Our hospital customers want medicines and sterile goods taken from the pharmacy to the wards without a porter. We need a self-driving delivery robot with a lockable two-door cabinet.

1. Volume is 100 a year. Works cost should stay under 16,000 euros each, with at most 20,000 euros of tooling for the whole machine. We are a sheet-metal and machining shop and have no moulding presses.
2. It carries 300 kg in four layers of 600 x 400 mm boxes, 200 mm high: 150 kg in the lowest layer and 50 kg in each of the others. Staff must be able to change the layer heights.
3. To share a lift with people it may be at most 1,350 mm long, 650 mm wide and 1,600 mm high, and weigh at most 190 kg empty.
4. It must turn on the spot inside a 1,500 mm circle.
5. Speed is 1.2 m/s on level floors. Loaded, it climbs 1:12 ramps, more slowly if need be, and holds there without power. It crosses 10 mm lift sills.
6. One charge lasts an 8-hour shift of driving and waiting. Our existing dock gives 48 V and 10 A through two contacts on the centreline, 95 mm (negative) and 143 mm (positive) above the floor.
7. The doors stay locked without power, but a key opens them. A 300 N tug on a locked door may not open a gap over 15 mm.
8. It must stop for people and for stairs, whichever way it moves. An emergency stop must be in reach at the front and at the rear. A dead robot must be pushable by hand.
9. It is wiped daily with disinfectant. The lower covers must take a 300 N knock from a bed or trolley.

**Design reasoning**

**Six wheels that all stay down**

I take the worst case as 190 kg of robot plus 300 kg of load, 490 kg in all. On a 1:12 ramp that pulls back with 490 x 9.81 x 0.083 = 400 N, and rolling resistance at 2% adds about 95 N.

The turning circle places the drive. With driven wheels 100 mm from the tail, the nose would sweep a radius of 1,105 mm, far outside the circle. I put the axle near the middle, 605 mm behind the nose. The tail corner is then the furthest point, at 645 mm, so the robot turns in 1,290 mm. It steers by the difference of its two wheel speeds, with swivel castors at both ends.

Six wheels on a rigid frame don't work. With the axle at the foot of a ramp, the tyres would hang 373 x 531 / 904 / 12 = 18 mm clear. Sprung drive wheels don't work either. At a friction of 0.3 the slope alone needs 1,330 N on the tyres, and springs that always push that hard would take nearly all the weight of an empty 150 kg robot off its castors.

So each drive wheel shares a rocker with the rear castor on its side. The pin lies 305 mm behind the axle, and the trailing castor touches the floor 226 mm behind the pin. Tyre load now follows payload: a centred 300 kg puts 2,943 x 538/678 x 226/531 = 990 N on the two tyres. With the robot's own share I estimate 1,480 N. The price is grip, because the tyres carry only about a third of the weight. I estimate that a steady climb with a centred load needs a friction of 0.25 to 0.33, which is still to be tested. Merely holding there takes 400 / 1,480 = 0.27, so on a wet ramp the braked robot could slide into someone. The rear castors, with 2,000 N on them, need spring-closed brakes too, on wheel and swivel, which the key switch must also lift: 400 / 3,480 = 0.11. Room for them is still to be found, as rails and rear buffers lie right over the swivels.

The pins sit 140 mm behind the middle of the cabinet, to keep the front castors loaded. If all 300 kg stands behind the rear door, 60 mm behind the pins, it still lifts 260 N off them. On a 1:12 climb the boxes' height takes off another 2,943 x 0.083 x 530 / 678 = 190 N. The drives therefore ramp up at only 0.5 m/s². Rubber buffers end the rocker's swing at 4 degrees each way. The front castors are 125 mm for the sills; the rear ones are 100 mm.

**Torque in 142 mm**

The climb asks for 495 / 2 x 0.1 = 25 N m per wheel. A 48 V, 400 W servo gives 1.27 N m, and through 25:1 at 88% that is 27.9 N m. At 3,000 rpm the 200 mm wheel runs at 1.26 m/s. The spring brake holds 1.3 x 25 = 32 N m, against 20 N m from the slope.

Between the carrier's inner face and the centreline there is 142 mm. The motor alone is 140 mm long, so I use a right-angle reducer and lay the motor lengthwise. The reducer is rated at 40 N m. The drive can peak at 60 N m, which the supplier has to allow for short bursts; otherwise I lower the current limit.

The reducer carries no wheel load. A hollow hub shaft runs in two 6205 bearings, 22 mm apart between centres. With all the load at the rear I estimate 930 N on each tyre. With 650 N sideways in a skid, the outer bearing then sees (930 x 64.5 + 650 x 100) / 22 = 5.7 kN, against a static rating of 7.8 kN. The carrier is milled from 6061, with the bearing seat, reducer pilot and pin bore cut in one set-up so that they run true and parallel. The tread is vulcanised onto a turned rim.

The frame is welded from 40 x 40 x 2 mm S235 tube. With half the gross weight lumped in the middle of one rail's 716 mm span, the stress is 2,400 x 716/4 / 3,670 = 117 MPa, half of the 235 MPa at which it yields.

**A cabinet that stays shut**

The cabinet's floor, walls, roof, ceiling and doors come to about 10 litres of sheet: 27 kg in aluminium, 79 kg in steel of the same gauges. Steel would break the mass limit, so the cabinet is folded 5052. The shelves are 1 mm stainless, 696 x 460 mm, and lie loose on runners that screw on at any of 13 levels, 60 mm apart.

A flat leaf with folded edges twists easily. Its torsion constant is about 412 x 1.5³/3 = 460 mm⁴. Spot-welding a 17 mm deep inner skin to it by all four brims makes a closed box, and the constant rises to about 235,000 mm⁴. Each leaf has three concealed torque hinges, foam gaskets and a motor latch that stays locked without power. A key cylinder in the roof lifts the bolt. The robot leaves only when a door contact reports each leaf shut and the latch reports its bolt thrown.

**Covers without moulds**

An injection tool for a console shell 540 mm wide and 725 mm tall would eat the tooling budget by itself. I shape the console as a half cylinder, so its ABS sheet can be cut flat and draped hot over a drum. Only the cap, nose skirt and tail skirt curve two ways, and those three are thermoformed with draft. Small lugs, hooks and housings are printed in nylon, which needs no tool at 100 robots a year.

A steel rail behind each side skirt keeps it off the tyre. Bar and feet are 4 mm thick, which leaves 3.5 mm beside the wheel. The free ends reach 72 mm past the last foot, where the 300 N knock would put 300 x 72 / 60 = 360 MPa on a 3 mm bar; at 4 mm it is 360 x 9/16 = 202 MPa. Levered about the middle foot, such a knock also puts 300 x 350 / 260 = 404 N on the end foot, and 404 x 45 / 75 = 242 MPa at its slotted hole, so the rail is S355. At the bar's 12 mm lead hole, 190 mm from the middle foot, it is (404 - 300) x 190 / 75 = 263 MPa. The front foot stands on the battery box's 2 mm floor, where 404 x 46 / 125 = 149 MPa would hold only if the floor's whole 188 mm width helped. So a 4 mm S235 strap is welded under that floor from side to side, out of the battery's way, and the front feet are screwed to it: 404 x 46 / 96 = 194 MPa over the foot's own width. Two steel horns back the charging strips.

**What it sees, and what it doesn't**

A safety scanner looks out of the console 307 mm above the floor, and a second one looks out of the tail. Neither covers the flanks, and the front one misses anything lower than its plane. Six ultrasonic safety pairs and a switch strip behind each side skirt fill in there. Four floor sensors watch for stair edges. The nose has no bumper; it relies on its sensors. Reversing is held to 0.3 m/s. Someone lying in the way could still be run over. Both scanners must move to opposite corners of the skirts, below 200 mm, where 270 degrees each covers all four sides; their places there have to be worked out. The castors' swing fills the corners inside, so about half of each 80 mm case will stand out.

A safety controller ramps the drives down, then removes their torque and closes the brakes. For pushing a dead robot, a key switch lifts the brakes from a small standby battery, and only while the main switch is off.

Power runs down the right side and most signals down the left, with slack at each rocker's motor. The cabinet has a single plug, and only the keypad's cable crosses a door hinge.

**Building and opening it**

The frame is welded, and the pin holes are reamed in line afterwards. The rockers go in from below, then power plate, deck, console frame and harnesses. The cabinet is fitted out through its open long side, which is riveted shut last. The battery slides in sideways, then the skirts and cap go on. To change it later, the nose skirt, the right skirt with its rail and the right retainer come off first. Centred, the pack then passes the nose skirt's side lug with 2 mm, which is less than its 3 mm of play in the tunnel, so the fitter has to steer it.

**Against the list**

1. Cost and tooling: not costed; quotes for the parts and the forming tools are needed before release. Draped covers, printed fittings and bought drives, castors and latches serve them.
2. Boxes: met; the tightest of the four layers has 208 mm clear, and the heights change with a hex key. Load: frame and bearings have the margins above; floor and shelves are to be load-tested.
3. Size: met at 1,205 x 563 x 1,445 mm of 1,350 x 650 x 1,600, over keypad, switches and roof button; scanners that stand out 40 mm make it about 1,205 + 80 = 1,285 mm long and 540 + 80 = 620 mm wide, to be checked once they are placed. Mass: I specify 150 kg, but my piece-by-piece estimate is 168 kg. Both are under 190 kg; to be weighed.
4. Turning: met as drawn, 1,290 of 1,500 mm. A scanner that stands 40 mm out of the tail corner makes it 2 x √(640² + 310²) = 1,422 mm, to be checked once it is placed.
5. Speed: met, with 1.26 m/s for the 1.2 asked. Ramp: met for motor and brake torque, but not for holding on a wet floor until the rear castors have brakes; grip is to be tested, above all on wet floors, and so is the hold of the front castors with all the load at the rear, once what a climb leaves on them is worked out. Sills: not met from a standstill. To climb 10 mm the rear castors need 2,000 x 30 / 40 = 1,500 N, and the drives peak at 2 x 60 / 0.1 = 1,200 N. Larger castors or a run-up must be worked out, then tested.
6. Shift: 48 V x 40 Ah over 8 hours allows 240 W on average; to be tested. For loaded driving without a pause I estimate about 6 hours, so the hospital must say how much of a shift is waiting. Dock: the 16 mm high strips match its heights and polarity, but their middles lie 1 mm behind the skirt's outer line, so contact is to be tested; if the dock's contacts don't reach in, the strips must be thicker.
7. Locking and key: met. Door gap: I estimate 4 to 9 mm; to be tested.
8. Stop buttons on the console's left shoulder and at the rear of the roof: met. Pushing by hand: the brakes lift while the key is held turned; the force it takes is to be tested. Stopping for people: not met as drawn, with the flanks and the low nose as the weak places; to be tested once the scanners have moved. Stopping for stairs: not shown. At a friction of 0.3 the tyres need 1.2² x 490 / (2 x 0.3 x 1,480) = 0.8 m plus the delay, and the front sensors look only 830 mm ahead of the castors. The stop has to be worked out anew with the castor brakes, then tested.
9. Disinfectant and the 300 N knock: to be tested on the finished covers. The side rails behind them meet the knock by the sums above, with 263 of 355 MPa at the lead holes, 242 at the end feet and 194 of 235 MPa in the strap under the front ones.

**Next steps**

The model that follows has none of these yet, and all hold up its release.

1. Choose the castor brakes and find room for them.
2. Find the scanners' places.
3. Settle the sill climb and the stop before stairs.

design.py (build123d, millimetres) builds the pieces and their assembly, and ends with product, the parts list, where each made piece names the folder of its shop programs. Part 1 of 5:

FILE: design.py
"""Hospital delivery robot: a differential-drive chassis on two rockers, a half-round console and a two-door cabinet.

x runs from the cabinet's front wall to the tail, the doors face -y. Pairs are listed left (-y) first.
"""
import math

from build123d import *


SIDES = (-1, 1)
UP = (Align.CENTER, Align.CENTER, Align.MIN)
DOWN = (Align.CENTER, Align.CENTER, Align.MAX)

# ---- Main sizes
HEIGHT = 1400
HALF = 270  # half the width, and the radius of the nose
CABINET_L = 800
NOSE_X = -100  # axis of the nose; angles about it count from straight ahead toward the left
TAIL_X = 835
WALL = 3  # formed ABS covers
INNER = HALF - WALL
SEAM = 1
BOND = 0.05  # glue line
FREE_SIDE = 0.2  # room at the side of a forming that the tool doesn't shape
DRAFT = 0.02  # slope of thermoformed walls

# ---- Skirt
SKIRT_LOW, SKIRT_TOP = 38, 196
SKIRT_R = HALF + NOSE_X * DRAFT
SKIRT_INNER = SKIRT_R - WALL
TUCK_R, TUCK_Z = 20, 53  # the lower edge turns in
TAIL_SEAM_X, TAIL_R, TAIL_EDGE_R = 772, 40, 8
ARCH_L, ARCH_TOP = 196, 55  # notch at each drive wheel
DRAIN_U, DRAIN_W, DRAIN_TOP = 28, 7, 60
TRIM_LOW, TRIM_TOP = 184, 222  # dark strip and wheel guards
GUARD_L = 150
LAMP_ANGLE, LAMP_Z, LAMP_H, LAMP_TOP_L, LAMP_LOW_L = 61, 167, 31, 172, 138
LENS_L, LENS_H = 128, 21
LAMP_SEAT, LAMP_BACK = 252, 243  # floor of the lens and face of the board, from the nose's axis
TAIL_LAMP_ANGLE, TAIL_LAMP_Z, TAIL_LAMP_L, TAIL_LAMP_W = 55, 123, 98, 18
TAIL_LAMP_BACK = 26  # face of the board, from the corner's axis
LAMP_BOARD, LAMP_SCREW_PITCH, TAPPING_DEEP = (114, 18), 104, 8.5
STRIP_ZS, STRIP_L, STRIP_H = (95, 143), 86, 16  # charging strips
STRIP_T, STRIP_BACK, STRIP_SCREW_PITCH, HOLDER_BACK, HOLDER_SIZE = 12, 255, 64, 250, (116, 84)
HORN_Y, HORN_T, HORN_GAP = 50, 5, 0.5  # steel horns of the frame stand behind the strip holder
DOCK_Z, DOCK_D = 86, 10
SKIRT_SCREW_X, SKIRT_SCREW_Z = -75, 167
LUG_W, LUG_SCREW_R = 30, 251  # bonded lugs of the shell
SKIRT_LUG_W, SKIRT_LUG_T, LUG_FLANGE, SKIRT_LUG_R, NOSE_LUG_ANGLES = 40, 10, 5.5, 243, (-28, 28)  # lugs under the deck
SIDE_LUG_HOLES, SIDE_LUG_TIP = [(-248, s * 12) for s in SIDES], 16  # the battery passes the narrow tip
NOSE_LUG_HEEL, NOSE_LUG_HOLES, GUSSET_T = 185, [(-238, 0), (-195, 0)], 6
TONGUE = (30, 8, 6)  # width, height and reach
TAB_FACE, TAB_T, TAB_SCREW_Z, REAR_TAB_PITCH = INNER - 3.5, 4.5, 209, 370  # the side skirts' screws hide in the dark strip
BUMPER, BUMPER_GAP, BUMPER_PLUG_X, BUMPER_PLUG_D = (690, 14, 4), 0.5, 190, 11  # switch strip between side skirt and rail
SKIRT_RAIL_X, SKIRT_RAIL_L, SKIRT_RAIL_ZS, SKIRT_RAIL_T = 360, 700, (70, 110), 4  # between skirt and tyre
SKIRT_RAIL_Y, BUMPER_Z = INNER - BUMPER_GAP - BUMPER[2], sum(SKIRT_RAIL_ZS) / 2
RAIL_FOOT_XS, RAIL_FOOT_W, RAIL_SCREW_Y = (-260, 0, 260), 36, 232
FOOT_STRAP_W, FOOT_STRAP_T = 44, 4  # under the battery box's floor, for the rails' front feet
HOOK_XS, HOOK_W, HOOK_LAP = (40, 420, 670), 40, 7  # the side skirts hook under their rails
BREAKER_Z, BREAKER_HOLE = 138, 44  # in the right skirt
TAIL_SLOT = (410, 30)  # the rear scanner's
SEAM_LAP, SEAM_LAP_REACH, SKIRT_GIVE = (28, 120), 9, 4  # the side skirt gives so far before the lap backs it
TAIL_SCREW_X, TAIL_HOLE, TAIL_SPACER_D = 784, 5, 16
TAIL_SCREWS = [(TAIL_SCREW_X, y) for y in (-222, -95, 95, 222)]

# ---- Ultrasonic pairs
SONAR_D, SONAR_PITCH, SONAR_HOLE = 16, 28, 16.2
SONAR_BODY = (48, 22, 14)
SHELL_SONARS = [(0, 776, 90), (0, 423, 90), (43, 230, 0), (-43, 230, 0)]  # angle, height, turn
SKIRT_SONARS = [(19, 152, 90), (-19, 152, 90)]
BAND_SONAR, SIDE_SONAR = (-51, 420), (676, 160)  # x, z

# ---- Floor sensors: they look out through the scanners' slots, 830 ahead of the front castors and 220 behind the reversing rear ones
LOOK_ANGLE, LOOK_Z, LOOK_SPLAY, LOOK_DIP, LOOK_BACK = 30, 299, 10, 25, 110  # where a front beam leaves the shell, its aim, and how far in its seat lies
TAIL_LOOK_DIP, TAIL_LOOK_BACK = 55, 64
SEAT_W, SEAT_H, POST_FOOT, POST_HOLES = 58, 32, 32, [(-23, s * 10) for s in SIDES]

# ---- Console
SHELL_LOW, SHELL_TOP, SMILE_Z, SMILE_HALF = 210, 935, 915, 238
BELT_TOP, NECK_LOW, NECK_ANGLE = 246, 895, 87  # laps behind the shell
SCAN_Z, SCAN_H, SCAN_L = 307, 32, 452
SCOOP_ANGLE, SCOOP_FROM = 97, 165  # at each end the slot runs in along the edge of the scanner's fan
LINER_R, LINER_ANGLE, LINER_T = 255, 59, 4
CAMERA_Z, CAMERA_SLOT = 525, (106, 14)
CHIN_NOTCH = (24, 8)  # in the middle of the shell's lower edge
INLAY_ANGLE, INLAY_GAP, INLAY_RIM = 67, 0.6, 6  # a sunken rim runs round each inlay
INLAY_ARCS = [(-15, 812), (30, 856), (75, 812), (74, 660), (64, 495), (41, 441), (-12, 421), (-60, 444), (-71, 497), (-32, 652)]  # ends and middles in turn
BACKING_ANGLE, BACKING_LOW, BACKING_TOP, BACKING_T = 39, 402, 874, 2
SHELL_LUG_ANGLES = (-62, -14, 14, 62)
BAND_X, BAND_FOOT_X, BAND_KNEE_ZS, BAND_KNEE_R = -111, -65, (310, 405), 120
BAND_T, BAND_SHOULDER_Z, BAND_SLOPE, BAND_CROWN_R, BAND_CORNER_R = 2, 1049, 16, 920, 6
BAND_BOSSES = [(-40, 290), (-40, 870)]  # x, z
SPEAKER_AT, GRILLE_D, GRILLE_PITCH = (-60, 1011), 54, 7
MAIN_SWITCH_AT, BRAKE_RELEASE_AT = (-85, 780), (-85, 850)  # x, z in the right leg
VENT, VENT_ZS = (80, 4), range(936, 975, 8)  # the fan's outlet in the right leg
BAND_STOP_X, BAND_STOP_TILT = -72, 14
CAP_LOW, CAP_TOP, CAP_DOME_R, CAP_EDGE_R = 941, 1089, 925, 10
VISOR_Z, VISOR_L, VISOR_H = 984, 272, 70
EYE_ANGLE, EYE_D, PUPIL_D, EYE_GAP_ANGLE = 22, 56, 41, 225
EYE_HOLE, PUPIL_T, VISOR_GAP, NECK_TOP = EYE_D + 0.6, 3, 0.5, CAP_LOW - 0.5
EYE_FACE, EYE_SEAT, EYE_BACK = 269, 260, 254  # from the nose's axis
EYE_BOARD, EYE_SCREW_PITCH = (78, 58), 68
SCREEN_TILT, SCREEN_L, SCREEN_W, SCREEN_SUNK = 6.5, 232, 150, 9
SCREEN_EAR_Z, SCREEN_SCREWS = -26, (250, 100)
SCREEN_R, SCREEN_GAP, SEAL_SQUEEZE, SEAL_DEEP = 6, 2.5, 0.5, 5  # the seal round the glass is squeezed at both sides
BUTTON_AT = (-152, -186)
PANEL_HOLE = 22.3  # IEC 60947-5-1 panel hole

# ---- Cabinet
PLINTH_TOP, PLINTH_IN, PLINTH_T = 256, 3, 3
FLOOR_T, SHEET_T, DOOR_T = 3, 2, 1.5
FLOOR_TOP = PLINTH_TOP + FLOOR_T
CEILING = HEIGHT - SHEET_T
STILE_W, HEADER_H = 20, 17
DOOR_LOW, DOOR_TOP, DOOR_GAP, DOOR_DEEP = 261, 1377, 3, 20
DOOR_W = CABINET_L / 2 - STILE_W - 1.5 * DOOR_GAP
PIVOT_IN, PIVOT_DEEP, DOOR_SWING = 10, 8, 110  # hinge pin from the door's edge and face
PIVOT_X = STILE_W + DOOR_GAP + PIVOT_IN
HINGE_ZS, HINGE_SCREW_Y, HINGE_SCREW_PITCH = (380, 830, 1260), 31, 34
HINGE_PAD_T, HINGE_PAD_L, HINGE_PAD_H, HINGE_LEAF_L, HINGE_LEAF_HOLES = 6, 35, 180, 42, [(17, 0), (33, 0)]
STIFFENER_OFF, STIFFENER_W, STIFFENER_H, STIFFENER_BRIM = 165, 288, 17, 14  # from the doors' meeting line
STIFFENER_END = 20  # from the leaf's top and bottom: room for a brim and the spot welder's electrode
GROMMET_OFF, ACCESS_HOLE, KEYPAD_LEAD_X = 280, 16, 715  # the keypad's lead and screws pass the stiffener
BAR_T, HINGE_BAR_W, HEAD_RAIL_H, SILL_H, GASKET = 10, 40, 60, 15, 12
STOP_FACE_Y = -HALF + DOOR_DEEP + GASKET - 3  # the doors sink 3 into their gaskets
PULL_OFF, PULL_Z, PULL_W, PULL_H, PULL_R = 77, 915, 76, 128, 6
PULL_CUP, PULL_POCKET, PULL_SCREW_PITCH = (70, 116, 17), (46, 88, 17), 102
PULL_GRIP, PULL_GRIP_R = (64, 84, 14), 18  # finger room behind the pocket's lips
KEYPAD_OFF, KEYPAD_Z, KEYPAD = 82, 1072, (56, 136, 20)
KEYPAD_SCREW_PITCH = 90
LATCH_OFF, LATCH_STROKE, LATCH_SCREW_PITCH, DOOR_SWITCH_OFF = 60, 8, 40, 110
MAGNET_D, MAGNET_T = 12, 5  # so small that the reed is open on a leaf that rests against its thrown bolt
STRIKER_TOP = CEILING - HEAD_RAIL_H - 2
STRIKER_W, STRIKER_LEG = 70, 16  # its leg leads the bolt's pull to the stiffener's web and end flap
LATCH_AXIS, KEY_CYLINDER_D = 13, 16  # the key cylinders end flush in the roof
CEILING_LOW, CEILING_BOSS_XS, CEILING_BOSS_YS = CEILING - HEAD_RAIL_H, (20, 340), (-145, 200)  # false ceiling
DUCT_W, DUCT_DEEP, DUCT_BRIM, DUCT_LOW = 40, 24, 12, 960  # cable duct on the front wall
PLATE, PLATE_Z = (252, 112, 3), 1254
ROOF_STOP_X = 762
SHELF_ZS, SHELF_DEEP, SHELF_EDGE, SHELF_T, SHELF_Y = (540, 780, 1080), 460, 30, 1, 25
UPRIGHT_YS, UPRIGHT_DEEP, UPRIGHT_L, LEVEL_PITCH, LEVEL_COUNT = (-170, 220), 42, 900, 60, 13
RUNNER_T, RUNNER_W, RUNNER_STOP, SHELF_PLAY = 1.5, 30, 10, (6.5, 2)  # play at each end of a shelf, and at each stop
SHELF_L = CABINET_L - 2 * (SHEET_T + UPRIGHT_DEEP + RUNNER_T + SHELF_PLAY[0])  # it passes between the open doors
SHELF_SCREW_DROP, SHELF_RIB_H = 14, SHELF_EDGE - SHELF_T

# ---- Chassis
AXLE_X, WHEEL_D, WHEEL_W = 235, 200, 50
TUBE, TUBE_WALL, RAIL_Y, RAIL_LOW, RAIL_XS = 40, 2, 172, 178, (-196, 770)
ROCKER_X, ROCKER_SWING = 540, 4  # the pins lie so far behind the load that the front castors stay down at peak torque
WHEEL_NOTCH = (130, 128)  # half of it is in the deck's edge, for the rising tyre
PAD_T, DECK_T, DECK_HALF, DECK_END = 10, 5, 262, 793
DECK_LOW = RAIL_LOW + TUBE
DECK_TOP = DECK_LOW + DECK_T
CONSOLE_BOLT_XS, CABINET_BOLT_XS, BOLT_Y, DECK_SCREW_OFF = (-150, -60), (60, 400, 725), RAIL_Y + TUBE, 24
WAY_X, WAY_Y, WAY, WAY_R = -50, 100, (64, 80), 12  # cable ways in deck and tray: power right, signals left
CASTOR_XS, CASTOR_YS, CASTOR_ROOM = (-176, 728), (136, 165), 198  # front and rear, and the room that a rear one swivels in
CROSS_XS = (AXLE_X, 440, 730, CASTOR_XS[0])
CASTOR_D, CASTOR_W, CASTOR_H, CASTOR_TRAIL, CASTOR_HOLES = 100, 32, 128, 38, (80, 60)
FRONT_CASTOR_D, FRONT_CASTOR_H = 125, 158  # the leading pair is larger, for sills
BATTERY, BATTERY_X, BOX_LOW, BOX_HALF = (190, 440, 128), 30, 42, 242
BATTERY_PLAY, BOX_WALL_HALF = 3, 196  # the box's floor runs on past its walls, as a landing for the pack
BOX_W = BATTERY[0] + 2 * (BATTERY_PLAY + SHEET_T)
EAR_L, EAR_ZS, BATTERY_PAD_IN = 22, (12, 108), 12  # the retainers' padded ears centre the pack
RETAINER_W, RETAINER_SCREW_Y, RETAINER_SCREW_PITCH, RETAINER_LIP = 96, 234, 76, BATTERY[2] + 3
BATTERY_PAD, PLUG_NOTCH = (90, 15, 4.5), (200, 160)  # half of the notch is in the box's walls
PLATE_TOP = BOX_LOW + SHEET_T  # the power plate lies level with the floor of the battery box
POWER_PLATE_LOW = PLATE_TOP - DECK_T
POWER_PLATE_XS, PLATE_TAIL_W = (338, 640, 820), 164  # front, shoulder and tail
HANGER_YS, HANGER_D = (112, 55), 16  # under the second and third cross tube
HANGER_THREAD, BOSS_THREAD = (6, 5, 14, 19), (5, 4.2, 12, 16)  # size, core and the depth of each
BOLT_HOLE = 10  # M8, coarse
DRIVE_X, DRIVE_Y, REAR_SCANNER_X = 610, 42, 783

# ---- Drive module; places along the axle count outward from the middle of the rail
PIN_AT, PIN_D, PIN_PLAY = ROCKER_X - AXLE_X, 20, 0.03  # the rocker's pin, behind the axle
PIN_FLANGE_D, PIN_FLANGE_T, PIN_HOLES = 46, 5, [(s * 17, 0) for s in SIDES]
CARRIER_END, CARRIER_W, CARRIER_H, CARRIER_BOSS, BEAM_H = PIN_AT + 35, 60, 68, 76, 56
BUSH_D, BUSH_L, BUSH_FLANGE_D, BUSH_FLANGE_T = 26, 20, 32, 3
CHEEK_L, CHEEK_BELOW, CHEEK_PLAY, WHEEL_PAD_T = 70, 26, 0.3, 15
CHEEK_AT = CARRIER_W / 2 + BUSH_FLANGE_T + CHEEK_PLAY
ARM_T, ARM_FRONT, ARM_HOLES = 20, PIN_AT - 62, [(PIN_AT + x, s * 18) for x in (-50, 22) for s in SIDES]
BUFFER_D, BUFFER_OFFS, BUFFER_HS, BUFFER_STUD = 40, (-240, 197), (20, 15), 13  # ahead of the pin and behind it
BUFFER_PAD = (52, TUBE, 12)  # under the rail, over the front buffer
BEARING_BORE, BEARING_D, BEARING_W, BEARING_ATS = 25, 52, 15, (-14, 8)  # 6205 on k6 in H7
SEAT_D = BEARING_BORE + 0.01  # within k6
SPACER_L = BEARING_ATS[1] - BEARING_ATS[0] - BEARING_W
INNER_SPACER, OUTER_SPACER = (25.2, 32), (46, 51.8)
CLIP_AT = BEARING_ATS[1] + BEARING_W
CLIP_GROOVE_D, CLIP_GROOVE_W = 55, 2.15  # DIN 472
SEAT_AT = BEARING_ATS[0] - SPACER_L  # a second spacer backs the inner bearing, so that the reducer's pilot is bored through the seat
MOTOR_SQUARE, MOTOR_PILOT, MOTOR_PCD, MOTOR_SHAFT, MOTOR_L = 60, 50, 70, 14, 140  # 60 mm servo flange
KEY_W, KEY_L, KEYWAY_TO = 5, 20, 9.3  # DIN 6885
BEVEL_AT, REDUCER_INPUT_X, RATIO = -109, 78, 25
HUB_END, HUB_THREAD_END, HUB_RELIEF, HUB_BORE_END, HUB_CLEAR_D = -25, -14.5, (22.6, 3), 12, 20
HUB_NECK_D, FLANGE_AT, FLANGE_D, WEB_AT, WEB_T, WHEEL_PILOT, WHEEL_PILOT_L, WHEEL_PCD = 32, 53, 96, 65, 10, 40, 8, 80
WHEEL_AT, RIM_D, RIM_BORE = 33, 184, 168
RIM_LAND = 3  # bare at each side of the tread, where the mould centres the rim
LEAD_IN = 0.5

# ---- Console frame and electronics
PANEL_X, FRAME_HALF, FRAME_FRONT, TRAY_LOW, TRAY_R = -12, 240, -175, 925, 261
TRAY_TOP = TRAY_LOW + SHEET_T
TRAY_SCREWS = [(x, s * 226) for s in SIDES for x in (-120, -50)]
CLIP_ANGLES, CLIP_R, CLIP_W, CLIP_T, CLIP_BARB = (-68, -42, 42, 68), 246, 20, 3, 1.5
TRAY_NOTCH = (36, 20)  # half of it is in the tray's front edge, for the shell's lead
SCANNER_X, SCANNER_Z, SCANNER_SCREWS, STAND_SCREWS = -275, 240, (56, 56), (50, 116)
BRIDGE_X, BRIDGE_SCREW_XS, CAMERA_SCREW_PITCH = -326, (-160, -135), 45
BOARD_T, STANDOFF_H = 1.6, 10
IO_BOARD, IO_HOLES = (170, 100), [(x, y) for x in (-80, 0, 80) for y in (-45, 45)]
POWER_BOARD, POWER_HOLES = (110, 80), [(x, y) for x in (-50, 50) for y in (-35, 35)]
FAN_SIZE, FAN_T, FAN_PITCH, FAN_BORE = 80, 25, 71.5, 76
CABINET_PLUG_Y, CABINET_PLUG_Z = -100, 985
CLINCH_HOLE = {3: 4.2, 4: 5.4, 5: 6.4}  # for self-clinching nuts, by thread
FOOT_T = 3  # mounting flange of the bought units
SADDLE_H = 5  # cable tie mount

# Bought units: case (l, w, h), screw holes, and sockets as name: (plug, mouth, way out)
X_, Y_, Z_ = Vector(1, 0, 0), Vector(0, 1, 0), Vector(0, 0, 1)
SERVO_DRIVE = dict(case=(110, 76, 34), holes=[(x, y) for x in (-61, 61) for y in (-30, 30)], sockets={
    "motor": ("MR30", (55, -18, 20), X_), "encoder": ("Micro-Fit 2x8", (55, 12, 20), X_), "in": ("XT60", (38, 0, 34), Z_),
    "link": ("XT60", (14, 0, 34), Z_), "safety": ("Micro-Fit 2x3", (-14, 0, 34), Z_), "can": ("JST XH 6", (-40, 0, 34), Z_)})
CONVERTER = dict(case=(86, 70, 32), holes=[(x, y) for x in (-49, 49) for y in (-25, 25)], sockets={
    "in": ("XT30", (28, 0, 32), Z_), "out": ("Mini-Fit 2x2", (-10, 0, 32), Z_)})
COMPUTER = dict(case=(200, 130, 56), holes=[(x, y) for x in (-106, 106) for y in (-45, 45)], sockets={
    "power": ("pluggable 3.81 2", (30, -65, 18), -Y_), "can": ("pluggable 3.81 3", (80, -65, 18), -Y_), "lan1": ("RJ45", (-32, -65, 18), -Y_),
    "usb1": ("USB-A", (-75, -65, 18), -Y_), "usb2": ("USB-A", (-2, -65, 18), -Y_), "lan2": ("RJ45", (-60, 65, 18), Y_),
    "display": ("USB-C", (75, 65, 18), Y_), "audio": ("JST XH 4", (-86, 65, 18), Y_)})
SAFETY_CONTROLLER = dict(case=(130, 100, 70), holes=[(-71, 0), (71, 0)], sockets={
    "supply": ("pluggable 3.81 4", (45, 0, 70), Z_), "stops": ("pluggable 3.81 5", (15, 0, 70), Z_),
    "drives": ("Micro-Fit 2x6", (-15, 0, 70), Z_), "brakes": ("pluggable 3.81 8", (-45, 0, 70), Z_),
    "front": ("M12 8", (54, -50, 48), -Y_), "rear": ("M12 8", (32, -50, 42), -Y_),
    "console": ("Micro-Fit 2x7", (15, -33, 70), Z_), "nose": ("JST PH 4", (65, -35, 35), X_), "skirts": ("Micro-Fit 2x8", (65, -8, 35), X_)})
STANDBY = dict(case=(100, 60, 40), holes=[(-56, 0), (56, 0)], sockets={"out": ("Micro-Fit 2x2", (-50, 0, 22), -X_)})
FLOOR_SENSOR = dict(case=(30, 20, 16), holes=[(-21, 0), (21, 0)], sockets={"out": ("JST PH 4", (15, 0, 11), X_)})
ROUTER = dict(case=(90, 64, 26), holes=[(-51, 0), (51, 0)], sockets={"lan": ("RJ45", (45, -17, 15), X_), "power": ("Micro-Fit 2x1", (45, 17, 15), X_)})
INERTIAL_UNIT = dict(case=(36, 36, 18), holes=[(-24, 0), (24, 0)], sockets={"usb": ("USB-C", (0, 0, 18), Z_)})
BATTERY_SOCKETS = {name: (plug, (-BATTERY[0] / 2, y, 74), -X_) for name, plug, y in (
    ("switch", "JST XH 2", 72), ("main", "XT60", 38), ("charge", "XT60", 0), ("can", "JST XH 6", -55))}
MOTOR_SOCKETS = {"motor": ("MR30", (105, 16, 37), X_), "encoder": ("Micro-Fit 2x8", (105, -10, 37), X_), "brake": ("Micro-Fit 2x1", (80, 0, 44), Z_)}
SCANNER_SOCKETS = {"power": ("M12 8", (40, 18, 28), X_), "lan": ("RJ45", (40, -18, 28), X_)}
CAMERA_SOCKETS = {"usb": ("USB-C", (-45, 0, 10), -X_)}
SCREEN_SOCKETS = {"video": ("USB-C", (75, 40, -36), Y_), "power": ("Micro-Fit 2x1", (-75, 40, -36), Y_)}
SONAR_SOCKETS = {"bus": ("JST PHD 2x4", (0, 0, -19), -Z_)}
GUARD_SONAR_SOCKETS = {"bus": ("JST PHD 2x5", *SONAR_SOCKETS["bus"][1:])}
BUMPER_SOCKETS = {"out": ("JST PA 2", (BUMPER_PLUG_X, 0, -7), -Z_)}
DOCK_SOCKETS = {"out": ("JST XH 3", (0, 0, -16), -Z_)}
LATCH_SOCKETS = {"in": ("JST XH 4", (7, 40, 26), Z_), "through": ("JST XH 4", (-7, 40, 26), Z_)}
DOOR_SWITCH_SOCKETS = {"out": ("JST PH 2", (0, 0, 10), Z_)}
KEYPAD_SOCKETS = {"bus": ("JST XH 4", (0, 0, 0), -Z_)}
BUTTON_SOCKETS = {"out": ("JST XH 2", (0, 0, -30), -Z_)}
MAIN_SWITCH_SOCKETS = {"out": ("Micro-Fit 2x3", (0, 0, -30), -Z_)}
RELEASE_SOCKETS = {"out": ("Micro-Fit 2x4", (0, 0, -30), -Z_)}
PLUG_SIZES = {"Micro-Fit 2x8": (26, 8), "Micro-Fit 2x6": (20, 8), "Micro-Fit 2x4": (14, 8), "JST XH 6": (18, 7), "pluggable 3.81 8": (32, 12), "MR30": (15, 6),
              "XT60": (16, 9), "XT30": (11, 6), "RJ45": (14, 13), "USB-A": (13, 6), "USB-C": (9, 4), "M12 8": (12, 12), "Micro-Fit 2x7": (23, 8), "JST PA 2": (7, 6)}


# ---------------------------------------------------------------- planes and shared features

def facing(normal, origin=(0, 0, 0)):
    """An upright plane that looks along normal, with its y up."""
    return Plane(origin, x_dir=Z_.cross(Vector(normal)), z_dir=normal)


def radial(angle=0, z=0, r=0):
    """The upright plane at radius r that looks away from the nose's axis."""
    way = Vector(-1, 0, 0).rotate(Axis.Z, angle)
    return facing(way, way * r + Z_ * z)


def grid(pitch_x, pitch_y):
    return [(a * pitch_x / 2, b * pitch_y / 2) for a in SIDES for b in SIDES]


def block(xs, ys, zs, mode=Mode.ADD):
    """A box between two x, two y and two z."""
    with Locations([tuple(sum(pair) / 2 for pair in (xs, ys, zs))]):
        Box(*(abs(b - a) for a, b in (xs, ys, zs)), mode=mode)


def rod(d, start, end, points=((0, 0),), plane=Plane.XY, mode=Mode.ADD):
    """Cylinders square to a plane, between two heights over it."""
    with Locations([plane.location * Pos(u, v, (start + end) / 2) for u, v in points]):
        Cylinder(d / 2, abs(end - start), mode=mode)


def bore(d, start, end, points=((0, 0),), plane=Plane.XY):
    rod(d, start, end, points, plane, Mode.SUBTRACT)


def prism(sketch, start, end, plane=Plane.XY, mode=Mode.ADD):
    """A sketch extruded between two heights over a plane."""
    extrude(plane.offset(start) * sketch, amount=end - start, dir=plane.z_dir, mode=mode)


def window(sketch, start, end, plane=Plane.XY):
    prism(sketch, start, end, plane, Mode.SUBTRACT)


def rounded(length, width, r, *centres):
    with BuildSketch() as sketch:
        with Locations(*(centres or [(0, 0)])):
            RectangleRounded(length, width, r)
    return sketch.sketch


def obround(length, width, *centres, turn=0):
    with BuildSketch() as sketch:
        with Locations(*(centres or [(0, 0)])):
            SlotOverall(length, width, rotation=turn)
    return sketch.sketch


def hexagon(across_flats):
    with BuildSketch() as sketch:
        RegularPolygon(across_flats / 2, 6, major_radius=False)
    return sketch.sketch


def outline(*corners):
    """A polygon of (x, y) or, where the corner is rounded, (x, y, radius)."""
    with BuildSketch() as sketch:
        with BuildLine():
            Polyline([c[:2] for c in corners], close=True)
        make_face()
        for x, y, r in (c for c in corners if len(c) == 3):
            fillet(sketch.vertices().sort_by_distance((x, y, 0))[0], r)
    return sketch.sketch


def turned(*corners, mode=Mode.ADD):
    """A (radius, z) outline revolved about z."""
    revolve(Plane.XZ * outline(*corners), Axis.Z, mode=mode)


def sector(radii, zs, angles, mode=Mode.ADD):
    """Part of a ring about the nose's axis."""
    section = outline((radii[0], zs[0]), (radii[1], zs[0]), (radii[1], zs[1]), (radii[0], zs[1]))
    revolve(Rot(0, 0, 180 + angles[0]) * (Plane.XZ * section), Axis.Z, angles[1] - angles[0], mode=mode)


def folded(points, t, radii=None):
    """Section of a folded sheet: it lies to the left of the line through points. The inner radius is t unless given."""
    line = [Vector(p) for p in points]
    normals = [Z_.cross((b - a).normalized()) for a, b in zip(line, line[1:])]
    near, far = [], []
    for k, p in enumerate(line):
        before, after = normals[max(k - 1, 0)], normals[min(k, len(normals) - 1)]
        q = p + (before + after) * (t / (1 + before.dot(after)))
        if 0 < k < len(normals):
            r, left = radii[k - 1] if radii else t, before.cross(after).Z > 0
            near.append((p.X, p.Y, r + t * left))
            far.append((q.X, q.Y, r + t * (not left)))
        else:
            near.append((p.X, p.Y))
            far.append((q.X, q.Y))
    return outline(*near, *far[::-1])


def channel(width, height, t):
    """A U section on y = 0, by its outer sizes; a negative height turns its legs down."""
    w = math.copysign(width / 2, height)
    return folded([(-w, height), (-w, 0), (w, 0), (w, height)], t)


def pan(length, width, height, t, plane=Plane.XY):
    """A sheet with four folded edges and relieved corners."""
    for span, run, way in ((length, width, Plane.XZ), (width, length, Plane.YZ)):
        prism(channel(span, height, t), 2 * t - run / 2, run / 2 - 2 * t, Plane(plane.location * way.location))


def ring(inner_d, outer_d, length):
    with BuildPart() as part:
        rod(outer_d, 0, length)
        bore(inner_d, 0, length)
    return part.part


def bar(length, width, height):
    with BuildPart() as part:
        Box(length, width, height, align=UP)
    return part.part


def socket_plane(at, out):
    """The mouth of a socket; its x runs along the row of pins."""
    return Plane(at, x_dir=X_ if abs(out.Y) else Y_, z_dir=out)


def sockets(table):
    for plug, at, out in table.values():
        window(rounded(*PLUG_SIZES.get(plug, (13, 7)), 1), -2.5, 0, socket_plane(at, out))


def sonar_holes(plane, turn=0):
    bore(SONAR_HOLE, -8, 2, [(s * SONAR_PITCH / 2, 0) for s in SIDES], Plane(plane.location * Rot(0, 0, turn)))


def dee(r, back, flare=0):
    """Plan of the nose: a half circle with straight sides that run back to x = back."""
    y = r / math.hypot(1, flare)
    x = -flare * y
    wide = y + flare * (back - x)
    with BuildSketch() as sketch:
        with BuildLine():
            ThreePointArc((x, y), (-r, 0), (x, -y))
            Polyline((x, -y), (back, -wide), (back, wide), (x, y))
        make_face()
    return sketch.sketch


def grown(sketch, by):
    return Face(sketch.face().outer_wire().offset_2d(by))


# ---------------------------------------------------------------- skirt

def nose_skirt_body(inset, top, back):
    with BuildPart() as body:
        prism(dee(SKIRT_R - inset, back, DRAFT), TUCK_Z - TUCK_R + inset, top)
        fillet(body.edges().group_by(Axis.Z)[0].sort_by(Axis.X)[:-1], TUCK_R - inset)
    return body.part


def lamp_outline():
    top, low = LAMP_Z + LAMP_H / 2, LAMP_Z - LAMP_H / 2
    return outline((-LAMP_LOW_L / 2, low, 14), (LAMP_LOW_L / 2, low, 14), (LAMP_TOP_L / 2, top, 4), (-LAMP_TOP_L / 2, top, 4))


def strip_outlines(play):
    return obround(STRIP_L + 2 * play, STRIP_H + 2 * play, *[(0, z) for z in STRIP_ZS])


def drain_outline(side):
    return obround(2 * (DRAIN_TOP - SKIRT_LOW), DRAIN_W, (-side * DRAIN_U, SKIRT_LOW), turn=90)


def make_nose_skirt():
    with BuildPart() as skirt:
        add(nose_skirt_body(0, SKIRT_TOP, -NOSE_X))
        add(nose_skirt_body(WALL, SKIRT_TOP + 1, 1 - NOSE_X), mode=Mode.SUBTRACT)
        split(bisect_by=Plane.XY.offset(SKIRT_LOW))
        window(strip_outlines(1), 200, 280, radial())
        for side in SIDES:
            window(lamp_outline(), 200, 280, radial(-side * LAMP_ANGLE))
            window(drain_outline(side), 200, 280, radial(-side * LAMP_ANGLE))
        for angle, z, turn in SKIRT_SONARS:
            sonar_holes(radial(angle, z, SKIRT_R), turn)
        bore(DOCK_D + 0.2, -8, 2, plane=radial(SKIRT_SONARS[0][0], DOCK_Z, SKIRT_R))
        bore(5, -280, 280, [(SKIRT_SCREW_X - NOSE_X, SKIRT_SCREW_Z)], Plane.XZ)
    return skirt.part


def arch_outline(side):
    return rounded(ARCH_L, 2 * (ARCH_TOP - SKIRT_LOW) + 6, 12, (-side * AXLE_X, SKIRT_LOW - 3))


def make_left_skirt():
    """The outer face lies on y = 0."""
    low = TUCK_Z - TUCK_R
    with BuildPart() as skirt:
        prism(folded([(0, SKIRT_TOP), (0, low), (2 * TUCK_R, low)], WALL, [TUCK_R - WALL]), SEAM, TAIL_SEAM_X - SEAM, Plane.YZ)
        split(bisect_by=Plane.XY.offset(SKIRT_LOW))
        window(arch_outline(-1), -30, 1, Plane.XZ)
    with BuildPart() as sheet:  # cut flat, so its edges are square to its face
        add(Solid.thicken(Shell(skirt.faces().filter_by(lambda face: face.normal_at().Y < -0.5)), -WALL))
        sonar_holes(facing(-Y_, (SIDE_SONAR[0], 0, SIDE_SONAR[1])))
    return sheet.part


def make_right_skirt():
    with BuildPart() as skirt:
        add(make_left_skirt().mirror(Plane.XZ))
        bore(BREAKER_HOLE, 0, WALL, [(BATTERY_X, BREAKER_Z)], Plane.XZ)
    return skirt.part


def tail_drop(x):
    return (x - TAIL_SEAM_X) * DRAFT


def tail_body(inset, front):
    back, r = TAIL_X - inset, TAIL_R - inset
    wide, narrow = (HALF - inset - tail_drop(x) for x in (front, back))
    with BuildPart() as body:
        prism(outline((front, -wide), (back, -narrow, r), (back, narrow, r), (front, wide)), TUCK_Z - TUCK_R + inset, TRIM_TOP)
        split(bisect_by=Plane((TAIL_SEAM_X, 0, SKIRT_TOP - inset), z_dir=(DRAFT, 0, 1)), keep=Keep.BOTTOM)
        for level, radius in ((0, TUCK_R), (-1, TAIL_EDGE_R)):
            fillet(body.faces().sort_by(Axis.Z)[level].edges().sort_by(Axis.X)[1:], radius - inset)
    return body.part


def tail_corner(side):
    return facing(X_.rotate(Axis.Z, side * TAIL_LAMP_ANGLE), (TAIL_X - TAIL_R, side * (HALF - TAIL_R - tail_drop(TAIL_X - TAIL_R)), TAIL_LAMP_Z))


TAIL_SLOT_Z = PLATE_TOP + SCAN_Z - SCANNER_Z


def tail_slot():
    return obround(*TAIL_SLOT, (0, TAIL_SLOT_Z))


def make_tail_skirt():
    with BuildPart() as skirt:
        add(tail_body(0, TAIL_SEAM_X))
        add(tail_body(WALL, TAIL_SEAM_X - 1), mode=Mode.SUBTRACT)
        split(bisect_by=Plane.XY.offset(SKIRT_LOW))
        for side in SIDES:
            window(obround(TAIL_LAMP_L, TAIL_LAMP_W, turn=90), 20, 50, tail_corner(side))
        window(tail_slot(), TAIL_X - 2 * WALL, TAIL_X, Plane.YZ)
        bore(TAIL_HOLE, SKIRT_TOP - 5, SKIRT_TOP, TAIL_SCREWS)
    return skirt.part


TAIL_SPACER_LOW = SKIRT_TOP - tail_drop(TAIL_SCREW_X - TAIL_SPACER_D / 2)


def make_tail_spacer():
    return ring(TAIL_HOLE, TAIL_SPACER_D, DECK_LOW - TAIL_SPACER_LOW)


TAIL_SEAT = Plane(facing(X_, (TAIL_X - WALL / 2, 0, TAIL_SLOT_Z)).location * Rot(TAIL_LOOK_DIP, 0, 0)).offset(-TAIL_LOOK_BACK)


def make_sensor_wedge():
    """Bonded into the tail skirt's upper corner, it aims a floor sensor down through the slot."""
    low, high = ((p.X, p.Z) for p in (TAIL_SEAT.from_local_coords((0, v)) for v in (-10, 16)))
    back, roof = TAIL_X - WALL - FREE_SIDE, SKIRT_TOP - WALL - FREE_SIDE
    section = outline(low, high, (back, high[1]), (back, roof - tail_drop(back), TAIL_EDGE_R), (low[0], roof - tail_drop(low[0])))
    with BuildPart() as wedge:
        prism(section, -SEAT_W / 2, SEAT_W / 2, Plane.XZ)
        block((low[0] + 4, back - 4), (-14, 14), (TAIL_SLOT_Z, roof - 5), Mode.SUBTRACT)
        bore(5, -8, 0, FLOOR_SENSOR["holes"], TAIL_SEAT)
    return wedge.part


TRIM_SECTION = [(0, TRIM_LOW), (3, TRIM_LOW), (3, TRIM_TOP), (0, TRIM_TOP), (0, SKIRT_TOP + 3), (-2, SKIRT_TOP + 2), (-2, SKIRT_TOP), (0, SKIRT_TOP)]
FRONT_TRIM_L = AXLE_X - GUARD_L / 2 - SEAM
REAR_TRIM_L = TAIL_SEAM_X - SEAM - AXLE_X - GUARD_L / 2
FRONT_TRIM_X, REAR_TRIM_X = SEAM + FRONT_TRIM_L / 2, TAIL_SEAM_X - SEAM - REAR_TRIM_L / 2
FRONT_TABS, REAR_TABS, TRIM_HOLE = [0], [s * REAR_TAB_PITCH / 2 for s in SIDES], 9  # from each strip's middle
TAIL_TRIM = (2 * INNER - 20, 3, TRIM_TOP - SKIRT_TOP)


def trim(length, tabs):
    """Rubber strip whose bead sits on the skirt's upper edge."""
    with BuildPart() as strip:
        prism(outline(*TRIM_SECTION), -length / 2, length / 2, Plane.YZ)
        bore(TRIM_HOLE, -WALL, 0, [(x, TAB_SCREW_Z) for x in tabs], Plane.XZ)
    return strip.part


def make_front_trim():
    return trim(FRONT_TRIM_L, FRONT_TABS)


def make_rear_trim():
    return trim(REAR_TRIM_L, REAR_TABS)


def make_tail_trim():
    return bar(*TAIL_TRIM)


def make_wheel_guard():
    with BuildPart() as guard:
        prism(rounded(GUARD_L - SEAM, TRIM_TOP - TRIM_LOW, 2), 0, WALL)
    return guard.part


def hanging_lug(face, foot, holes, heel_r=SKIRT_LUG_R - 5.5):
    """Screwed up to the deck; the leg's outer face lies face from the axis, and steps back behind the strips above the skirt."""
    back, heel, step, clear = SKIRT_LUG_T - face, -heel_r, TRIM_LOW - 2, 4 - INNER
    section = outline((-face, foot), (back, foot), (back, DECK_LOW - LUG_FLANGE, 1.5), (heel, DECK_LOW - LUG_FLANGE), (heel, DECK_LOW), (-face, DECK_LOW))
    prism(section, -SKIRT_LUG_W / 2, SKIRT_LUG_W / 2, Plane.XZ)
    block((-HALF, clear), (-SKIRT_LUG_W, SKIRT_LUG_W), (step, DECK_LOW), Mode.SUBTRACT)
    bore(5, DECK_LOW - LUG_FLANGE, DECK_LOW, holes)


def make_side_lug():  # takes the nose skirt's screw
    foot, shoulder = SKIRT_SCREW_Z - 9, SKIRT_SCREW_Z + 10
    with BuildPart() as lug:
        hanging_lug(INNER, foot, SIDE_LUG_HOLES)
        window(rounded(SKIRT_LUG_W, 60, 3, *[(s * (SKIRT_LUG_W + SIDE_LUG_TIP) / 2, shoulder - 30) for s in SIDES]), SKIRT_LUG_R, HALF, radial())
        bore(5, INNER - SKIRT_LUG_T, INNER, plane=radial(0, SKIRT_SCREW_Z))
    return lug.part


def make_nose_lug():  # the nose skirt's tongue slides into its groove; two gussets take a bump to the long foot
    _, height, reach = TONGUE
    foot, back, under = SKIRT_SCREW_Z - 17, -SKIRT_LUG_R - 6, DECK_LOW - LUG_FLANGE
    with BuildPart() as lug:
        hanging_lug(INNER, foot, NOSE_LUG_HOLES, NOSE_LUG_HEEL)
        block((SKIRT_LUG_T - INNER, back), (-SKIRT_LUG_W / 2, SKIRT_LUG_W / 2), (foot, DECK_LOW))
        for start in (-SKIRT_LUG_W / 2, SKIRT_LUG_W / 2 - GUSSET_T):
            prism(outline((back, foot), (-NOSE_LUG_HEEL, under), (back, under)), start, start + GUSSET_T, Plane.XZ)
        rod(2 * (SKIRT_INNER - FREE_SIDE), 0, DECK_LOW, mode=Mode.INTERSECT)
        block((-HALF, reach + 1 - SKIRT_INNER), (-SKIRT_LUG_W, SKIRT_LUG_W), (SKIRT_SCREW_Z - height, SKIRT_SCREW_Z + 1), Mode.SUBTRACT)
    return lug.part


def make_nose_tongue():
    width, height, reach = TONGUE
    tip = reach - SKIRT_INNER
    with BuildPart() as tongue:
        prism(outline((-HALF, -height), (tip - 2, -height), (tip, 2 - height), (tip, -2), (tip - 2, 0), (-HALF, 0)), -width / 2, width / 2, Plane.XZ)
        rod(2 * (SKIRT_INNER - BOND), -height, 0, mode=Mode.INTERSECT)
    return tongue.part


BRACKET_HOLES = [(-SKIRT_LUG_R, 0)]


def make_skirt_bracket():
    face = TAB_FACE - TAB_T
    with BuildPart() as bracket:
        hanging_lug(face, TAB_SCREW_Z - 9, BRACKET_HOLES)
        bore(5, face - 8, face, plane=radial(0, TAB_SCREW_Z))
    return bracket.part


def make_skirt_tab():
    """Bonded to a side skirt, it rises behind the dark strip."""
    foot, step, back, top = SKIRT_SCREW_Z - 17, TRIM_LOW - 10, TAB_T - TAB_FACE, DECK_LOW - 1
    with BuildPart() as tab:
        prism(outline((-INNER, foot), (back, foot), (back, top), (-TAB_FACE, top), (-TAB_FACE, step, 2), (-INNER, step)), -LUG_W / 2, LUG_W / 2, Plane.XZ)
        bore(5.2, TAB_FACE - TAB_T, TAB_FACE, plane=radial(0, TAB_SCREW_Z))
    return tab.part


RAIL_HOLES = [(x, RAIL_SCREW_Y) for x in RAIL_FOOT_XS]


def make_skirt_rail():
    """Steel bar on three feet: it carries the bumper strip, keeps the side skirt off the tyre and holds its lower edge."""
    low, top = SKIRT_RAIL_ZS
    foot = folded([(RAIL_SCREW_Y - 10, PLATE_TOP), (SKIRT_RAIL_Y, PLATE_TOP), (SKIRT_RAIL_Y, top)], SKIRT_RAIL_T, [1.5 * SKIRT_RAIL_T])
    with BuildPart() as rail:
        prism(rounded(SKIRT_RAIL_L, top - low, 5, (0, (low + top) / 2)), SKIRT_RAIL_Y - SKIRT_RAIL_T, SKIRT_RAIL_Y, facing(Y_))
        for x in RAIL_FOOT_XS:
            prism(foot, x - RAIL_FOOT_W / 2, x + RAIL_FOOT_W / 2, Plane.YZ)
        window(obround(8, 6, *RAIL_HOLES), PLATE_TOP, PLATE_TOP + SKIRT_RAIL_T)
        bore(BUMPER_PLUG_D + 1, SKIRT_RAIL_Y - SKIRT_RAIL_T, SKIRT_RAIL_Y, [(s * BUMPER_PLUG_X, BUMPER_Z) for s in SIDES], facing(Y_))
    return rail.part


def make_skirt_hook():
    """Bonded to a side skirt; its lip goes up behind the rail as the skirt is lifted into place."""
    seat, top, behind = SKIRT_RAIL_ZS[0] - 1, SKIRT_RAIL_ZS[0] + HOOK_LAP, SKIRT_RAIL_T + 0.5 - SKIRT_RAIL_Y
    section = outline((-INNER, TUCK_Z + 1), (behind + 4, TUCK_Z + 1, 2), (behind + 4, top), (behind + 2, top), (behind, top - 3), (behind, seat, 0.8), (-INNER, seat))
    with BuildPart() as hook:
        prism(section, -HOOK_W / 2, HOOK_W / 2, Plane.XZ)
    return hook.part


def make_seam_lap():  # bonded in the tail skirt, it backs the side skirt's end
    """The seam lies on x = 0, the tail skirt toward +x."""
    with BuildPart() as lap:
        prism(rounded(*SEAM_LAP, 3, (SEAM_LAP[0] / 2 - SEAM_LAP_REACH, 0)), 0, SKIRT_GIVE + WALL)
        block((-SEAM_LAP_REACH, SEAM), (-SEAM_LAP[1], SEAM_LAP[1]), (0, SKIRT_GIVE), Mode.SUBTRACT)
    return lap.part


def make_lamp_housing():
    with BuildPart() as flange:
        prism(rounded(LAMP_TOP_L + 8, LAMP_H + 14, 6, (0, LAMP_Z)), LAMP_BACK, HALF, radial())
        sector((SKIRT_INNER - 3, SKIRT_INNER - BOND), (0, SKIRT_TOP), (-30, 30), Mode.INTERSECT)
    with BuildPart() as housing:
        prism(grown(lamp_outline(), -0.4), LAMP_BACK, HALF, radial())
        rod(2 * SKIRT_R - 2, 0, SKIRT_TOP, mode=Mode.INTERSECT)
        add(flange.part)
        window(obround(LENS_L + 0.6, LENS_H + 0.6), LAMP_SEAT, HALF, radial(0, LAMP_Z))
        window(rounded(LAMP_SCREW_PITCH - 10, 14, 2), LAMP_BACK, LAMP_SEAT, radial(0, LAMP_Z))
        bore(2.3, LAMP_BACK, LAMP_SEAT, [(s * LAMP_SCREW_PITCH / 2, 0) for s in SIDES], radial(0, LAMP_Z))
    return housing.part


def make_lamp_lens():
    with BuildPart() as lens:
        prism(obround(LENS_L, LENS_H), LAMP_SEAT, HALF + 1, radial(0, LAMP_Z))
        rod(2 * SKIRT_R, 0, SKIRT_TOP, mode=Mode.INTERSECT)
        sector((SKIRT_R - 2.5, HALF), (LAMP_Z - 2, LAMP_Z + 2), (-12, 12), Mode.SUBTRACT)  # flute between the two light bars
        window(obround(LENS_L - 24, LENS_H - 6), LAMP_SEAT, LAMP_SEAT + 6, radial(0, LAMP_Z))
    return lens.part


def make_tail_lens():
    """About the corner's axis, which is y here."""
    with BuildPart() as base:
        prism(rounded(TAIL_LAMP_W + 12, LAMP_BOARD[0] + 4, 4), TAIL_LAMP_BACK, TAIL_R)
        rod(2 * (TAIL_R - WALL - FREE_SIDE), -70, 70, plane=Plane.XZ, mode=Mode.INTERSECT)
    with BuildPart() as lens:
        prism(obround(TAIL_LAMP_L - 0.8, TAIL_LAMP_W - 0.8, turn=90), TAIL_LAMP_BACK, TAIL_R + 3)
        rod(2 * TAIL_R + 3, -70, 70, plane=Plane.XZ, mode=Mode.INTERSECT)
        add(base.part)
        window(rounded(13, LAMP_SCREW_PITCH - 14, 3), TAIL_LAMP_BACK, TAIL_LAMP_BACK + 8)
        bore(2.3, TAIL_LAMP_BACK, TAIL_LAMP_BACK + TAPPING_DEEP, [(0, s * LAMP_SCREW_PITCH / 2) for s in SIDES])
    return lens.part


STRIP_HOLES = [(k * STRIP_SCREW_PITCH / 2, 0) for k in (-1, 0, 1)]  # the middle one takes the lead
STRIP_THREAD, STRIP_DRILLED = 7, 9


def make_charging_strip():
    with BuildPart() as strip:
        prism(obround(STRIP_L, STRIP_H), 0, STRIP_T)
        bore(4, 0, STRIP_THREAD, STRIP_HOLES)
        bore(3.3, 0, STRIP_DRILLED, STRIP_HOLES)
    return strip.part


def make_strip_holder():
    with BuildPart() as holder:
        prism(rounded(*HOLDER_SIZE, 4), HOLDER_BACK, HALF, radial(0, sum(STRIP_ZS) / 2))
        rod(2 * (SKIRT_INNER - BOND), 0, SKIRT_TOP, mode=Mode.INTERSECT)
        window(strip_outlines(0.3), STRIP_BACK, HALF, radial())
        window(rounded(STRIP_L, 18, 4), HOLDER_BACK, HALF, radial(0, sum(STRIP_ZS) / 2))
        for z in STRIP_ZS:
            bore(4.5, HOLDER_BACK, STRIP_BACK, STRIP_HOLES[::2], radial(0, z))
            window(rounded(STRIP_SCREW_PITCH - 14, 13, 3), HOLDER_BACK, STRIP_BACK, radial(0, z))
    return holder.part


# ---------------------------------------------------------------- console covers

def band_edge(gap=0):
    """The band's front edge from the foot up, as (x, z); the shell follows it a gap ahead."""
    return [(BAND_FOOT_X - gap, SKIRT_TOP - 10), (BAND_FOOT_X - gap, BAND_KNEE_ZS[0]), (BAND_X - gap, BAND_KNEE_ZS[1]), (BAND_X - gap, SHELL_TOP + 20)]


def draped(body):
    """A sheet that is cut flat and bent hot: it lies under the faces of body that look away from the nose's axis."""
    def is_outer(face):
        corners = [Vector(v) for v in face.vertices()]
        return all(face.normal_at(p).dot(Vector(min(p.X, 0), p.Y)) > INNER for p in corners)
    with BuildPart() as sheet:
        add(Solid.thicken(Shell(body.faces().filter_by(is_outer)), -WALL))
    return sheet.part


def smile_outline():
    with BuildSketch() as smile:
        with BuildLine():
            ThreePointArc((-SMILE_HALF, SHELL_TOP), (0, SMILE_Z), (SMILE_HALF, SHELL_TOP))
            Polyline((SMILE_HALF, SHELL_TOP), (SMILE_HALF + 6, SHELL_TOP + 1), (SMILE_HALF + 6, SHELL_TOP + 16),
                     (-SMILE_HALF - 6, SHELL_TOP + 16), (-SMILE_HALF - 6, SHELL_TOP + 1), (-SMILE_HALF, SHELL_TOP))
        make_face()
    return smile.sketch

def inlay_outline(side):
    points = [(-side * u, z) for u, z in INLAY_ARCS + INLAY_ARCS[:1]]
    with BuildSketch() as inlay:
        with BuildLine():
            for k in range(0, len(INLAY_ARCS), 2):
                ThreePointArc(*points[k:k + 3])
        make_face()
    return inlay.sketch


def make_console_shell():
    foot, low_knee, high_knee, top = band_edge(2 * SEAM)
    with BuildPart() as nose:
        prism(dee(HALF, BAND_FOOT_X - NOSE_X), SHELL_LOW, SHELL_TOP)
        for opening in (obround(SCAN_L, SCAN_H, (0, SCAN_Z)), obround(*CAMERA_SLOT, (0, CAMERA_Z)), obround(*CHIN_NOTCH, (0, SHELL_LOW)), smile_outline()):
            window(opening, 60, 280, radial())
        for side in SIDES:
            window(grown(inlay_outline(side), INLAY_RIM), 200, 280, radial(-side * INLAY_ANGLE))
        window(Pos(-NOSE_X, 0) * outline(foot, (*low_knee, BAND_KNEE_R), (*high_knee, BAND_KNEE_R), top, (0, top[1]), (0, foot[1])), -280, 280, Plane.XZ)
    with BuildPart() as shell:
        add(draped(nose.part))
        for angle, z, turn in SHELL_SONARS:
            sonar_holes(radial(angle, z, HALF), turn)
    return shell.part


def inlay(side):
    with BuildPart() as panel:
        prism(grown(inlay_outline(side), -INLAY_GAP), 200, 280, radial())
        rod(2 * HALF, SHELL_LOW, SHELL_TOP, mode=Mode.INTERSECT)
    return draped(panel.part)


def make_left_inlay():
    return inlay(-1)


def make_right_inlay():
    return inlay(1)


def make_inlay_backing():  # floor of the inlay's recess
    with BuildPart() as backing:
        sector((INNER - BOND - BACKING_T, INNER - BOND), (BACKING_LOW, BACKING_TOP), (-BACKING_ANGLE / 2, BACKING_ANGLE / 2))
    return backing.part


def make_neck():
    with BuildPart() as neck:
        sector((INNER - BOND - WALL, INNER - BOND), (NECK_LOW, NECK_TOP), (-NECK_ANGLE, NECK_ANGLE))
    return neck.part


def make_waist_strip():
    with BuildPart() as strip:
        prism(dee(INNER - BOND, BAND_FOOT_X - NOSE_X), SKIRT_TOP + 0.5, BELT_TOP)
        window(dee(INNER - BOND - WALL, -NOSE_X), SKIRT_TOP, BELT_TOP)
        for angle, z, _ in SHELL_SONARS[2:]:
            sector((250, HALF), (z - 13, BELT_TOP), (angle - 6, angle + 6), Mode.SUBTRACT)
    return strip.part


def make_scanner_liner():
    """Half of the slot's lining, about the scan plane: two lips and a half-round scoop. The other half is the same piece upside down."""
    half, outer = SCAN_H / 2, SCAN_H / 2 + LINER_T
    edge = Plane(Pos(SCANNER_X - NOSE_X, 0, 0) * radial(SCOOP_ANGLE).location)
    with BuildPart() as scoop:
        prism(outline((-half, -outer), (LINER_T, -outer, outer - 1), (LINER_T, outer, outer - 1), (-half, outer)), SCOOP_FROM, HALF, edge)
        window(obround(2 * SCAN_H, SCAN_H, (-SCAN_H, 0)), SCOOP_FROM, HALF, edge)
    with BuildPart() as liner:
        sector((LINER_R, HALF), (-outer - 1, outer + 1), (0.05, LINER_ANGLE))
        sector((INNER - 2.5, HALF), (-half - 12, half + 12), (0.05, LINER_ANGLE))
        sector((LINER_R - 1, HALF), (-half - 0.5, half + 0.5), (-1, LINER_ANGLE - 2), Mode.SUBTRACT)
        add(scoop.part)
        rod(2 * (INNER - BOND), -SCAN_H, SCAN_H, mode=Mode.INTERSECT)
    return liner.part


def make_camera_liner():
    with BuildPart() as liner:
        prism(obround(CAMERA_SLOT[0] + 14, CAMERA_SLOT[1] + 14), INNER - 12, HALF, radial())
        rod(2 * (INNER - BOND), -20, 20, mode=Mode.INTERSECT)
        window(obround(*CAMERA_SLOT), INNER - 12, HALF, radial())
    return liner.part


def make_shell_lug():
    with BuildPart() as lug:
        prism(outline((-HALF, 0), (7 - LUG_SCREW_R, 0), (7 - LUG_SCREW_R, 10), (-INNER + 6, 22), (-HALF, 22)), -LUG_W / 2, LUG_W / 2, Plane.XZ)
        rod(2 * (INNER - WALL - 2 * BOND), 0, 22, mode=Mode.INTERSECT)
        bore(5, 0, 9, [(-LUG_SCREW_R, 0)])
    return lug.part


def cap_body(inset, low=CAP_LOW):
    """The cap as a whole round: a drafted wall under a spherical crown."""
    with BuildPart() as body:
        with BuildSketch(Plane.XZ) as section:
            Polygon((0, low), *[(HALF - inset - (z - CAP_LOW) * DRAFT, z) for z in (low, CAP_TOP + 1)], (0, CAP_TOP + 1), align=None)
            with Locations((0, CAP_TOP - CAP_DOME_R)):
                Circle(CAP_DOME_R - inset, mode=Mode.INTERSECT)
            fillet(section.vertices().sort_by(Axis.X)[-2], CAP_EDGE_R - inset)
        revolve(axis=Axis.Z)
    return body.part


def on_crown(x, y):
    """The plane that touches the cap's crown over x, y from the nose's axis."""
    normal = Vector(x, y, math.sqrt(CAP_DOME_R ** 2 - x * x - y * y))
    return Plane(normal + Z_ * (CAP_TOP - CAP_DOME_R), x_dir=X_.cross(normal), z_dir=normal)


SCREEN_PLANE = on_crown(-CAP_DOME_R * math.sin(math.radians(SCREEN_TILT)), 0)
BUTTON_PLANE = on_crown(BUTTON_AT[0] - NOSE_X, BUTTON_AT[1])


def screen_outline(grow=SCREEN_GAP):
    return rounded(SCREEN_L + 2 * grow, SCREEN_W + 2 * grow, SCREEN_R + grow)


def visor_outline(grow=0):
    return obround(VISOR_L + 2 * grow, VISOR_H + 2 * grow, (0, VISOR_Z))


def make_console_cap():
    with BuildPart() as cap:
        add(cap_body(0))
        add(cap_body(WALL, CAP_LOW - 1), mode=Mode.SUBTRACT)
        split(bisect_by=Plane.YZ.offset(BAND_X - SEAM - NOSE_X), keep=Keep.BOTTOM)
        window(visor_outline(), 200, 280, radial())
        window(screen_outline(), -30, 1, SCREEN_PLANE)
        bore(PANEL_HOLE, -8, 1, plane=BUTTON_PLANE)
    return cap.part


def make_visor():
    with BuildPart() as visor:
        prism(visor_outline(-VISOR_GAP), 200, 280, radial())
        add(cap_body(0), mode=Mode.INTERSECT)
        for side in SIDES:
            bore(EYE_HOLE + 0.6, 250, 280, plane=radial(side * EYE_ANGLE, VISOR_Z))
    return draped(visor.part)


def make_visor_carrier():
    eyes = [radial(side * EYE_ANGLE, VISOR_Z) for side in SIDES]
    with BuildPart() as carrier:
        prism(rounded(VISOR_L + 22, VISOR_H + 14, 10), 200, 280, radial(0, VISOR_Z))
        add(cap_body(WALL + 2.5), mode=Mode.SUBTRACT)
        for eye in eyes:
            prism(rounded(EYE_BOARD[0], EYE_BOARD[1] + 4, 8), EYE_BACK, HALF, eye)
        add(cap_body(WALL + FREE_SIDE), mode=Mode.INTERSECT)
        for eye in eyes:
            bore(EYE_HOLE, EYE_SEAT, HALF, plane=eye)
            bore(EYE_D - 4, EYE_BACK, EYE_SEAT, plane=eye)
            bore(2.3, EYE_BACK, EYE_BACK + TAPPING_DEEP, [(s * EYE_SCREW_PITCH / 2, 0) for s in SIDES], eye)
    return carrier.part


def make_eye_ring():
    """Diffuser; the pupil's tongue keys into the gap in its rim."""
    height = EYE_FACE - EYE_SEAT
    with BuildPart() as eye:
        rod(EYE_D, 0, height)
        bore(PUPIL_D, height - PUPIL_T, height)
        bore(PUPIL_D - 10, 0, height)
        block((0, EYE_D), (-8, 8), (height - PUPIL_T, height), Mode.SUBTRACT)
    return eye.part


def make_eye_pupil():
    with BuildPart() as pupil:
        rod(PUPIL_D - 0.6, 0, PUPIL_T)
        block((0, EYE_D), (-7.7, 7.7), (0, PUPIL_T))
        rod(EYE_D, 0, PUPIL_T, mode=Mode.INTERSECT)
    return pupil.part


def make_screen_frame():
    with BuildPart() as frame:
        prism(rounded(SCREEN_L + 32, SCREEN_W + 18, 10), SCREEN_EAR_Z, 0)
        with Locations((0, 0, -CAP_DOME_R)):
            Sphere(CAP_DOME_R - WALL - FREE_SIDE, rotation=(0, 90, 0), mode=Mode.INTERSECT)
        window(screen_outline(), SCREEN_EAR_Z, 0)
        bore(5, SCREEN_EAR_Z, SCREEN_EAR_Z + 8, grid(*SCREEN_SCREWS))
    return frame.part


def make_screen_seal():
    """Closed-cell ring that fills the gap between glass and cap, flush with the glass. A spill runs off at the low corners."""
    with BuildPart() as seal:
        prism(screen_outline(SCREEN_GAP + SEAL_SQUEEZE), 0, SEAL_DEEP)
        window(screen_outline(-SEAL_SQUEEZE), 0, SEAL_DEEP)
    return seal.part
